**Hand-over after the visit to the grid operator's coastal lines depot**

They need a two-winged glass suspension insulator for fog areas. It is one link of the string that hangs a conductor from a tower, with about eight links at 110 kV. Salt, fog and dust cause flashovers on their present strings, and nobody washes them often, so wind and rain must do most of the cleaning. They want 300,000 a year.

**Fit**
- It must couple with their existing links. Spacing from coupling to coupling is 146 mm.
- Ball to IEC 60120 size 16: shank 15.8 to 17 mm; head 31.8 to 33.3 mm across and 12.1 to 13.4 mm high; bearing radius 23 mm.
- Socket to size 16A: slot 19.2 to 20.8 mm, entry 14.5 to 16.1 mm high, room at least 34.5 mm across.
- The joint must rock at least 2 degrees each way.
- Lock to IEC 60372 size 16A: at least 5.5 mm thick under the ball, standing at least 5 mm proud, drawn by 50 to 500 N. Crews use a 5 mm hook. The lock must not come loose when drawn back.
- No wider than 310 mm and no heavier than 6.5 kg, as crews lift whole strings.

**Load**
- Failing load at least 70 kN. Every unit is proof-pulled to 35 kN.
- A broken unit must be visible from the ground and still hold 50 kN, so the line stays up.

**Electrical**
- About 10 kV a unit at 50 Hz.
- Leakage path at least 400 mm.
- No puncture at 110 kV.

**Surroundings**
- Outdoors for decades, -60 to +50 °C, with cold rain on sun-heated glass.

**Design reasoning**

## What the string asks of one link

The worst pull is 70 kN, straight through the link. Glass is strong when squeezed and weak when stretched, so the load path comes first. The wings carry no line load. They have to give 400 mm of leakage path within 310 mm of width.

The couplings fix both ends. Heights below are measured along the axis from the lower wing's rim. The socket's seat is at 179.5 mm and the ball's bearing face at 33.5 mm, which gives the 146 mm spacing.

## Choices that shape the link

| Question | Option | Result |
|---|---|---|
| Lower wing | Flat disc | It must clear the next cap, whose top reaches 41.5 mm. A 10 mm disc then leaves only about 30 mm between the rims. Rejected |
| | **Deep cone** | The next cap rises into its hollow, and the rims stand about 74 mm apart |
| Pin in the glass | Straight shank, bonded | Even at 17 mm, 70,000 / (π × 17 × 50) = 26 MPa of shear on the bond. Mortar on zinc cannot be trusted with that. Rejected |
| | **Cone wedged in mortar** | Shape carries the load, not adhesion |
| Glass | Annealed | The bore sees an estimated 51 to 68 MPa of hoop tension at 70 kN. A damaged wing may also crack and stay on. Rejected |
| | **Toughened** | The skin, compressed to 150 MPa or more, covers the estimated 68 MPa of tension, and a damaged shell sheds both wings |
| Lock | Loose cotter | It drops once withdrawn. Rejected |
| | **Split pin with spread tips** | It slides back but stays in the socket |

## Squeezing the glass head

The head is a hollow glass thimble, 53 mm across, with a 33 mm bore. An iron cap surrounds it and a steel pin stands inside it, each set in mortar.

- The cap's lip narrows to 61 mm and opens to 65 mm over 11 mm of height. It presses the outer mortar inward and upward.
- The pin's cone grows from 16.4 to about 25 mm. It presses the inner mortar outward and downward.
- The cone sits at 116 to 136 mm and the lip's taper at 106 to 117 mm. With the cone deeper in the cap, the glass between them is mainly squeezed.

Four rounded ribs, about 1.1 mm proud, key the head into the outer mortar. A round thread keys the bore, with its crests at 30 mm.

The wall is 10 mm, and 9.6 mm at the crown's corner. At 110 kV that is 110 / 9.6 = 11.5 kV/mm.

Felt keeps metal off the glass where the two would meet end on. A 1 mm ring lies under the cap's rim and a 2 mm pad lies above the pin's end. Each is squeezed by a fifth, the pad at its centre.

## Leakage path in fog

The flat upper wing is 278 mm across and the cone 280 mm. Both have smooth faces. The path from cap to inner mortar is about 443 mm along the rounded profile. One 6 mm drip rib near the bore gives water an edge to fall from.

To save mass, the flat wing thins from about 18 mm near the waist to about 9 mm at its edge. The cone's wall is about 11 mm.

## Steel and iron in the load path

- **Shank:** 16.4 mm gives 211 mm², so 70,000 / 211 = 331 MPa. C45 quenched and tempered to a yield of 490 MPa covers it.
- **Cap's bell:** its weakest ring, 72 mm outside and 61.4 mm inside, has about 1,110 mm², or 63 MPa. The socket is the harder-worked end.

## A socket that lets go only on purpose

The ball enters sideways through an opening 15.5 mm high, then rises into the seat. The split pin's legs then lie beneath it. They leave 7.25 mm below the top of the entry, and the lowest ball is 12.1 mm high, so it cannot leave.

To unlock, the pin draws back 32.1 mm until its spread tips meet the wall. A 3 mm recess in the back wall lets the tips rest 17.3 mm from the axis, clear of the largest ball's 16.65 mm. Without the recess they would stop at about 14 mm and block the ball.

A hump just under 1 mm high on one leg holds the lock home.

## Making 300,000 a year

| Piece | Material | Process | What it asks of the shape |
|---|---|---|---|
| Shell | Soda-lime glass | Pressed in a split mould, annealed, then air-toughened and shock-sorted | Round edges; a hollow that widens to its mouth; a thread that runs out so the plunger unscrews |
| Cap | Ductile iron | Sand-cast over two cores, drilled, galvanised | Walls of about 5 mm or more; rounded socket edges |
| Ball pin | Steel C45 | Hot-upset, die-forged, hardened, galvanised | Radii at corners; sizes that leave room for zinc |
| Outer and inner cement | Cement mortar | Dosed and vibrated | Gaps of 2 mm or more |
| Rim cushion, pin pad | Bitumen-filled felt | Die-cut | One thickness each |
| Split pin | Stainless spring steel 301 | Wire bending | One wire section; tips spread after fitting |

Mortar, felt and wire are bought as stock, and toughening is bought as a service. No finished part is bought in.

## Built upside down

1. Stand the cap mouth up and stick the cushion on its rim.
2. Dose mortar and vibrate the toughened shell down onto the cushion.
3. Stick the pad to the bore's floor, stand the pin on it in a centring jig, and vibrate mortar round it.
4. Cure.
5. Push the split pin through the back wall and spread its tips.
6. Proof-pull and test electrically.

## Verdict against the brief

| Target | Verdict |
|---|---|
| Spacing 146 mm | Met |
| Ball size 16 | Met: shank 16.4, head 32.4 × 12.5 mm, bearing radius 23 mm |
| Socket size 16A | Met: slot 20, entry 15.5, room 36 mm |
| Rock 2 degrees | Met: about 3 |
| Lock 5.5 mm thick | Met with no margin, so the wire may not run undersize |
| Lock 5 mm proud, 5 mm hook | Met: 9 mm proud, with 7 mm free behind the eye |
| Lock stays captive | Met: the spread tips are 16.8 mm across, and still over 11 mm with the legs shut, against a 10 mm hole |
| Draw force 50 to 500 N | To be tested; estimated 125 N, but a smooth, large hole could bring it near 50 N |
| Width 310 mm | Met: 280 mm |
| Mass 6.5 kg | Met: nominal 5.4 kg |
| Leakage path 400 mm | Met: about 443 mm |
| Failing load 70 kN, proof 35 kN | Not shown: the mortar and socket sums below come first, then pull tests |
| Break visible, 50 kN held | To be tested; estimated 56 kN |
| 10 kV working, 110 kV puncture | To be tested |
| Cleaning by wind and rain | To be tested; the flat wing's underside falls 3.5 mm toward the waist, so some water may run inward. If it does, the wing's root must rise above its edge |
| -60 to +50 °C, cold rain | To be tested; the mortar's lower face is open to weather, so a frost-proof mortar must be chosen, and an iron still tough at -60 °C |
| Decades outdoors in salt air | Open: the zinc's thickness and yearly loss, above all on the pin, must be worked out |
| 300,000 a year | No cycle times or tool counts yet; both are needed before tooling is ordered |

The main doubt is the mortar round the pin's cone. Without friction it would carry 70,000 / 289 = 242 MPa on the cone's projected ring. Unconfined mortar crushes well below that. The bore confines it, but its lower face is open. Its stress with friction and confinement must be worked out before release, and the cone and bore must grow if it is too high. Pull tests then have the last word.

I expect the socket to stay just elastic at proof load and yield locally at 70 kN, but no sum here proves it. The recess, which lets the lock clear the ball, takes some of its iron. That stays open until the stress round the seat and recess is calculated; if the iron can't bear it, the socket's walls must be thickened.

Everything also rests on the toughening. A shell that is only annealed must never reach the mortar.

design.py (build123d, millimetres) builds the pieces and their assembly, and ends with product, the parts list, where each made piece names the folder of its shop programs. Its other words: bodies: what moves as one, the first standing still; joins: how the copies of a body hold; joints: a tree, each at 0 in the pose drawn; holds_by: the pair that keeps a setting, or hand, or load; stops: copies that meet at the end of a range; followers: pushed along until they touch; order: each copy with the way it comes from, and how far; show: about six seconds of the product at work; stands: false if it is held, hung or bolted down; mounted: what a wall, door or bench holds; set: formed after fitting; part_of: the larger machine; in_place: wound, tied or threaded where it sits; limbs: a latch, tab or flap that bends as part of its piece; carries: the load of its use; yearly: how many are made in a year; spec: the ratings, loads, sizes and flows of such a product; tools: tool points with their payload.

FILE: design.py
"""Two-winged toughened glass suspension insulator, 70 kN, ball and socket size 16."""
from math import cos, radians, sin, sqrt, tan

from build123d import *


# z runs along the axis, from the conical wing's rim toward the cap.
# Outlines are lists of (r, z) or (r, z, corner radius).
SPACING = 146  # from the socket's seat to the ball's bearing face
LEAN, LIFT = 37.7, 158

# Shell
SHELL_R, WING_R, WAIST_R = 140, 139, 73
WING_TOP, WING_ROOT, CEILING = 99.5, 80, 85
WING_EDGE_Z, WING_EDGE_T = 83.5, 8.5
HEAD_R, HEAD_TOP, GLASS_WALL = 26.5, 149.5, 10
BORE_R, BORE_TOP = HEAD_R - GLASS_WALL, HEAD_TOP - GLASS_WALL
RIBS, RIB_FROM, RIB_PITCH, RIB_H, RIB_ROUND = 4, 104, 7, 1.5, 2.5  # they key the head into the outer cement
# A round thread, drawn plain at its major diameter, keys the inner cement: its crests stand RIB_H into the bore.
# It starts at the floor and runs out into the flared mouth, so the plunger's tip unscrews freely
FLARE_R, FLARE_TOP = BORE_R + 1, CEILING + 8

CORRUGATION = [(HEAD_R + RIB_H * (i % 2), RIB_FROM + i * RIB_PITCH / 2, RIB_ROUND) for i in range(2 * RIBS, -1, -1)]
HEAD = [(0, HEAD_TOP), (HEAD_R, HEAD_TOP, 16), *CORRUGATION, (HEAD_R, WING_TOP, 3)]
FLAT_WING = [(62, WING_TOP, 100), (WING_R, WING_EDGE_Z + WING_EDGE_T, 4.4), (WING_R, WING_EDGE_Z, 4.4)]
CONICAL_WING = [(WAIST_R, WING_ROOT, 7), (83, 58, 15), (SHELL_R, 9.5, 7), (SHELL_R, 0, 6)]
HOLLOW = [(127, 0, 2), (127, 5.5, 4), (72.5, 52, 12), (57, CEILING, 7)]
DRIP_RIB = [(35, CEILING, 3), (32.5, 79, 3), (26, 79, 3), (23.5, CEILING, 3)]
BORE = [(FLARE_R, CEILING, 2), (BORE_R, FLARE_TOP), (BORE_R, BORE_TOP, 5), (0, BORE_TOP)]
SHELL_OUTSIDE = [*HEAD, *FLAT_WING, *CONICAL_WING]
SHELL_INSIDE = [*HOLLOW, *DRIP_RIB, *BORE]

# Felts that keep the metal off the glass
CUSHION_R, CUSHION_T = 36.5, 1
PAD_R, PAD_T = 6, 2
SQUEEZED = 0.8  # what is left of each thickness

# Cap
CAP_RIM, CAP_TOP = WING_TOP + SQUEEZED * CUSHION_T, 187.5
BELL_R, BEAD_R, BEAD_Z = 38, 41.5, 106
LIP_R, POCKET_R, POCKET_TOP = 30.5, 32.5, 152.5  # the lip wedges on the outer cement
SHOULDER_ROUND, MOUTH_ROUND = 5, 1.5
PANEL_W, PANEL_H, PANEL_Z, PANEL_RISE = 24, 11, 119.5, 0.4  # the raised panel for the rating mark
BELL_OUTSIDE = [(0, CAP_RIM), (BELL_R, CAP_RIM, 2), (BEAD_R, BEAD_Z, 3),
                (BELL_R, 110.5, 6), (BELL_R, 133, 45), (34, 148, 15), (28, 157), (0, 157)]
BELL_INSIDE = [(LIP_R, BEAD_Z, 4), (POCKET_R, 117, 10), (POCKET_R, 130, 30), (29, POCKET_TOP, 17), (0, POCKET_TOP)]
SOCKET_ROWS = [  # z, reach to the back, reach to the entry, half width, fullness of the cheeks (2 is an ellipse)
    (145, 33, 33, 33, 2),
    (151, 31.5, 31, 31.5, 2.1),
    (157, 29, 28.5, 30, 2.7),
    (163, 27, 26.5, 29.5, 4),
    (170, 27, 26.5, 29.5, 4),
    (176, 26.5, 25.5, 28.5, 3.6),
    (181, 24, 23.5, 26, 3.2),
    (185, 20, 20, 21.5, 3),
    (CAP_TOP, 13, 14, 14, 3),
]

# Socket to IEC 60120, size 16A
SEAT_TOP = CAP_TOP - 8
SLOT_W, ROOM_D, ROOM_H, ENTRY_W, ENTRY_H, ROOM_ROUND = 20, 36, 22, 35.5, 15.5, 3
FLOOR = SEAT_TOP - ROOM_H

# Stepped hole for the split pin, after IEC 60372; x runs from the axis toward the entry
HOLE_D, COUNTERBORE_D, THROAT, DRILL_POINT = 10, 16, 2.5, 118
RECESS_X, RECESS_W, RECESS_H = -21, 21, 12  # it takes the drawn pin's tips, clear of the ball
HOLE_Z = FLOOR + 5.5
THROAT_X = RECESS_X - THROAT
STEP_X = THROAT_X - (COUNTERBORE_D - HOLE_D) / 2 / tan(radians(DRILL_POINT / 2))

# Ball pin to IEC 60120, size 16, near the middle of its limits once galvanised
SHANK_D, BALL_D, BALL_H = 16.4, 32.4, 12.5
SEAT_R, END_R, EDGE_R, NECK_R = 23, 50, 2.5, 3
COLLAR_D, COLLAR_ROUND, COLLAR_Z = 20.5, 1.5, 34
CONE_D, CONE_L, CROWN_R = 26, 22, 45  # the cone wedges in the inner cement
BALL_END = SEAT_TOP - SPACING - BALL_H
PIN_L = BORE_TOP - SQUEEZED * PAD_T - BALL_END
CEMENT_FACE = CEILING + 3

# Split pin after IEC 60372, size 16A
WIRE_T, WIRE_H, WIRE_EDGE = 2, 5.5, 0.9
LEG_Y, BEND_R = 3.55, 4  # the two legs spring against the hole's wall
EYE_X, EYE_R = THROAT_X - 5.5, 6  # the eye stands out of the socket for a fitter's hook of 5
NECK_X, SHOULDER_L = THROAT_X - 0.9, 2.8  # the shoulders stop it in the counterbore
# The hump's steep flank starts at the hole's inner edge and holds the pin home; its long flank holds it out
HUMP_FROM, HUMP_X, HUMP_TO, HUMP_H = RECESS_X + 0.6, RECESS_X + 2.5, 8, 1
TIP_X, TIP_L, TIP_SPREAD = 12, 5.5, 50  # the spread tips keep it captive
LEG_PRELOAD, LEG_FLEX = 1.5, 3.5  # degrees: free beyond the hole's wall, and closed as the hump passes
LOCK_TRAVEL = TIP_X - RECESS_X - 0.9  # the tips' bends meet the hole's edge

POSE = Pos(0, 0, LIFT) * Rot(0, 180 - LEAN, 0)
PIN_PLACE = Pos(0, 0, BALL_END)
PAD_PLACE = Pos(0, 0, BORE_TOP - PAD_T)
TO_BALL = Vector(-sin(radians(LEAN)), 0, cos(radians(LEAN)))
TO_EYE = Vector(cos(radians(LEAN)), 0, sin(radians(LEAN)))


def on_axis(z):
    """A point of the insulator's axis in the product's frame."""
    return (POSE * Pos(0, 0, z)).position


def turned(outline):
    """The solid that an outline gives about the z axis."""
    with BuildPart() as body:
        with BuildSketch(Plane.XZ) as section:
            Polygon(*[point[:2] for point in outline], align=None)
            for r, z, radius in (point for point in outline if len(point) == 3):
                fillet(section.vertices().sort_by_distance((r, z, 0))[0], radius)
        revolve(axis=Axis.Z)
    return body.part


def ball_section(width, height, corner, flat=False):
    """Half section of the standard ball or, with a flat floor, of its room in the socket."""
    r = width / 2
    edge = r - corner
    high = height - SEAT_R + sqrt((SEAT_R - corner) ** 2 - edge**2)
    low = corner if flat else END_R - sqrt((END_R - corner) ** 2 - edge**2)
    seat_centre, end_centre = Vector(0, height - SEAT_R), Vector(0, END_R)
    seat = seat_centre + (Vector(edge, high) - seat_centre).normalized() * SEAT_R
    end = Vector(edge, 0) if flat else end_centre + (Vector(edge, low) - end_centre).normalized() * END_R
    with BuildSketch() as section:
        with BuildLine():
            if flat:
                Line(end, (0, 0))
            else:
                RadiusArc(end, (0, 0), END_R)
            RadiusArc((r, low), end, corner)
            Line((r, high), (r, low))
            RadiusArc(seat, (r, high), corner)
            RadiusArc((0, height), seat, SEAT_R)
            Line((0, 0), (0, height))
        make_face()
    return section.sketch


def make_shell():
    return turned([*SHELL_OUTSIDE, *SHELL_INSIDE])


def socket_plan(back, front, side, fullness):
    """Points round one section of the socket's body."""
    for angle in range(0, 360, 15):
        x, y = cos(radians(angle)), sin(radians(angle))
        reach, n = (front, fullness) if x > 0 else (back, 2)
        yield Vector(x, y) / (abs(x / reach) ** n + abs(y / side) ** n) ** (1 / n)


def mark_panel():
    with BuildPart() as panel:
        with BuildSketch(Plane.XZ.offset(POCKET_R)), Locations((0, PANEL_Z)):
            RectangleRounded(PANEL_W, PANEL_H, 1)
        extrude(amount=BEAD_R - POCKET_R, taper=3)
        with Locations((0, 0, PANEL_Z)):
            Cylinder(BELL_R + PANEL_RISE, 2 * PANEL_H, mode=Mode.INTERSECT)
    return panel.part


def cap_body():
    """The cap's outside: a round bell that flows into the socket's back and cheeks."""
    with BuildPart() as body:
        for z, *row in SOCKET_ROWS:
            with BuildSketch(Plane.XY.offset(z)):
                with BuildLine():
                    Spline(*socket_plan(*row), periodic=True)
                make_face()
        loft()
        add(turned(BELL_OUTSIDE))
        fillet(body.edges().filter_by(GeomType.BSPLINE).sort_by(Axis.Z)[0], SHOULDER_ROUND)
        add(mark_panel())
    return body.part


def socket_room():
    """The ball's seat, its low side entry, the slot for its shank and the recess for the split pin's tips."""
    with BuildPart() as room:
        with BuildSketch(Plane.XZ) as seat:
            with Locations((0, FLOOR)):
                add(ball_section(ROOM_D, ROOM_H, ROOM_ROUND, flat=True))
                Rectangle(SLOT_W / 2, BELL_R, align=Align.MIN)
            fillet(seat.vertices().sort_by_distance((SLOT_W / 2, SEAT_TOP, 0))[0], NECK_R)
        revolve(axis=Axis.Z)
        with BuildSketch(Plane.YZ):
            with Locations((0, FLOOR)):
                add(ball_section(ENTRY_W, ENTRY_H, ROOM_ROUND, flat=True))
            mirror(about=Plane.YZ)
        extrude(amount=BELL_R, dir=(1, 0, 0))
        with BuildSketch(Plane.XY.offset(FLOOR)):
            Rectangle(BELL_R, SLOT_W, align=(Align.MIN, Align.CENTER))
        extrude(amount=BELL_R)
        with BuildPart() as recess:
            with Locations((0, 0, FLOOR)):
                Box(-RECESS_X, RECESS_W, RECESS_H, align=(Align.MAX, Align.CENTER, Align.MIN))
            fillet(recess.edges(), ROOM_ROUND)
    return room.part


def cap_casting():
    """The cap before its hole is drilled."""
    with BuildPart() as casting:
        add(cap_body())
        add(turned([(0, WING_TOP), (LIP_R, WING_TOP), *BELL_INSIDE]), mode=Mode.SUBTRACT)
        add(socket_room(), mode=Mode.SUBTRACT)
        fillet(casting.edges(Select.NEW), MOUTH_ROUND)
    return casting.part


def make_cap():
    with BuildPart() as cap:
        add(cap_casting())
        with BuildSketch(Plane.XY.offset(HOLE_Z)):
            Polygon((0, 0), (0, HOLE_D / 2), (THROAT_X, HOLE_D / 2), (STEP_X, COUNTERBORE_D / 2),
                    (-BELL_R, COUNTERBORE_D / 2), (-BELL_R, 0), align=None)
        revolve(axis=Axis((0, 0, HOLE_Z), (1, 0, 0)), mode=Mode.SUBTRACT)
    return cap.part


def make_ball_pin():
    shank = SHANK_D / 2
    brim = Vector(CONE_D / 2, PIN_L - CROWN_R + sqrt(CROWN_R**2 - (CONE_D / 2) ** 2))
    with BuildPart() as pin:
        with BuildSketch(Plane.XZ) as section:
            add(ball_section(BALL_D, BALL_H, EDGE_R))
            with BuildLine():
                Polyline((0, PIN_L), (0, BALL_H / 2), (shank, BALL_H / 2), (shank, PIN_L - CONE_L), brim)
                RadiusArc((0, PIN_L), brim, CROWN_R)
            make_face()
            fillet(section.vertices().filter_by_position(Axis.X, shank - 0.1, shank + 0.1), NECK_R)
            fillet(section.vertices().sort_by_distance(brim)[0], 2)
            with Locations((COLLAR_D / 2 - COLLAR_ROUND, COLLAR_Z)):
                Circle(COLLAR_ROUND)
            fillet(section.vertices().sort_by_distance((shank, COLLAR_Z, 0))[:2], COLLAR_ROUND)
        revolve(axis=Axis.Z)
    return pin.part


def make_outer_cement():
    return turned([*HEAD, (LIP_R, WING_TOP), *BELL_INSIDE])


def make_inner_cement():
    with BuildPart() as cement:
        add(turned([(0, CEILING), (FLARE_R, CEILING), *BORE[1:]]))
        split(bisect_by=Plane.XY.offset(CEMENT_FACE))
        add(PIN_PLACE * make_ball_pin(), mode=Mode.SUBTRACT)
        add(PAD_PLACE * make_pin_pad(), mode=Mode.SUBTRACT)
    return cement.part


def make_rim_cushion():
    with BuildPart() as cushion:
        with BuildSketch():
            Circle(CUSHION_R)
            Circle(LIP_R, mode=Mode.SUBTRACT)
        extrude(amount=CUSHION_T)
    return cushion.part


def make_pin_pad():
    with BuildPart() as pad:
        with BuildSketch():
            Circle(PAD_R)
        extrude(amount=PAD_T)
    return pad.part


def split_pin_path(spread):
    """The wire's centre line: plain leg, eye, humped leg. The tips are straight until it is in the cap."""
    neck = [(EYE_X, EYE_R), (NECK_X - SHOULDER_L, EYE_R), (NECK_X, LEG_Y)]
    hump = [(HUMP_FROM, LEG_Y), (HUMP_X, LEG_Y + HUMP_H), (HUMP_TO, LEG_Y)]
    end = (TIP_X + TIP_L * cos(radians(spread)), LEG_Y + TIP_L * sin(radians(spread)))
    tip = [(TIP_X, LEG_Y), end] if spread else [end]
    with BuildLine() as path:
        FilletPolyline([(x, -y) for x, y in reversed(neck + tip)], radius=BEND_R)
        ThreePointArc((EYE_X, -EYE_R), (EYE_X - EYE_R, 0), (EYE_X, EYE_R))
        FilletPolyline(neck + hump + tip, radius=BEND_R)
    return path.wire()


def make_split_pin(spread=TIP_SPREAD):
    path = split_pin_path(spread)
    with BuildPart() as pin:
        with BuildSketch(Plane(path @ 0, x_dir=(0, 0, 1), z_dir=path % 0)):
            RectangleRounded(WIRE_H, WIRE_T, WIRE_EDGE)
        sweep(path=path)
    return pin.part


if __name__ == "__main__":
    assembly = Compound(children=[
        POSE * make_shell(),  # Shell-1
        POSE * make_cap(),  # Cap-1
        POSE * PIN_PLACE * make_ball_pin(),  # Ball pin-1
        POSE * make_outer_cement(),  # Outer cement-1
        POSE * make_inner_cement(),  # Inner cement-1
        POSE * Pos(0, 0, WING_TOP) * make_rim_cushion(),  # Rim cushion-1
        POSE * PAD_PLACE * make_pin_pad(),  # Pin pad-1
        POSE * Pos(0, 0, HOLE_Z) * make_split_pin(),  # Split pin-1
    ])

product = {
    "name": "Two-winged glass suspension insulator, 70 kN",
    "yearly": 300000,
    "pieces": {
        # Pressed here, then sent out to be air-toughened (skin at 150 MPa or more) and shock-sorted before cementing.
        "Shell": {"folder": "shell", "material": "soda-lime glass", "finish": "clear #3fae8f glass"},
        "Cap": {"folder": "cap", "material": "ductile iron", "finish": "zinc steel"},
        # Quenched and tempered to a yield of 490 MPa or more: the shank carries 330 MPa at 70 kN.
        "Ball pin": {"folder": "ball_pin", "material": "steel C45", "finish": "zinc steel"},
        "Outer cement": {"folder": "outer_cement", "material": "cement", "finish": "grey cement"},
        "Inner cement": {"folder": "inner_cement", "material": "cement", "finish": "grey cement"},
        "Rim cushion": {"folder": "rim_cushion", "material": "felt", "finish": "grey felt"},
        "Pin pad": {"folder": "pin_pad", "material": "felt", "finish": "grey felt"},
        "Split pin": {"folder": "split_pin", "material": "stainless spring steel 301", "finish": "stainless steel", "set": True},
    },
    "bodies": {"insulator": ["Cap-1"], "lock": ["Split pin-1"]},
    "joins": [
        ["Outer cement-1", "Cap-1", "glue"],
        ["Outer cement-1", "Shell-1", "glue"],
        ["Inner cement-1", "Shell-1", "glue"],
        ["Inner cement-1", "Ball pin-1", "glue"],
        ["Rim cushion-1", "Cap-1", "glue"],
        ["Pin pad-1", "Shell-1", "glue"],
    ],
    "joints": [{"name": "unlock", "type": "slide", "on": "insulator", "moves": "lock", "at": on_axis(HOLE_Z),
                "axis": TO_EYE, "range": [0, LOCK_TRAVEL], "holds_by": ["humped leg", "Cap-1"]}],
    # A hard pull shuts the legs and draws the tips 2 further before they stop dead
    "stops": [{"joint": "unlock", "at": end, "between": ["Split pin-1", "Cap-1"]} for end in (0, LOCK_TRAVEL)],
    "limbs": [{"name": "humped leg", "of": "Split pin-1", "box": [[-BELL_R, 0, -WIRE_H], [BELL_R, ROOM_D / 2, WIRE_H]],
               "at": on_axis(HOLE_Z) + TO_EYE * (EYE_R - EYE_X), "axis": TO_BALL, "range": [0, LEG_FLEX]}],
    "followers": [{"joint": "humped leg", "between": ["humped leg", "Cap-1"], "toward": -1}],
    # The cementing jig holds cap, shell and pin on one axis; the shell is vibrated down into the cap's wet mortar.
    "order": [
        {"put": ["Cap-1"]},
        {"put": ["Rim cushion-1"], "from": TO_BALL, "travel": 20},
        {"put": ["Outer cement-1"], "in_place": "poured"},
        {"put": ["Shell-1"], "from": TO_BALL, "travel": 70},
        {"put": ["Pin pad-1"], "from": TO_BALL, "travel": 160},
        {"put": ["Ball pin-1"], "from": TO_BALL, "travel": 160},
        {"put": ["Inner cement-1"], "in_place": "poured"},
        {"put": ["Split pin-1"], "from": TO_EYE, "travel": 60},
    ],
    "show": [
        {"move": {"unlock": LOCK_TRAVEL}, "seconds": 3},
        {"move": {"unlock": 0}, "seconds": 3},
    ],
    "stands": False,
    "mounted": ["Cap-1"],  # it hangs on the ball above, where it turns freely and rocks 3 degrees
    "part_of": "overhead line insulator string",
    "carries": [{"on": ["Ball pin-1"], "newtons": 70000, "way": TO_BALL}],  # failing load; each unit is proved at half
    "spec": {
        "mates": [["Ball pin-1", "ball 16", on_axis(SEAT_TOP - SPACING), -TO_BALL],
                  ["Cap-1", "socket 16", on_axis(SEAT_TOP), -TO_BALL]],
        "swap": {"pull": TO_EYE, "grip": "Cap-1", "release": "unlock", "live": False, "tools": True},
        "volts": 10000, "hz": 50, "ka": 20, "bil_kv": 120, "size": [None, 2 * SHELL_R, None], "grams": 5400,
    },
}
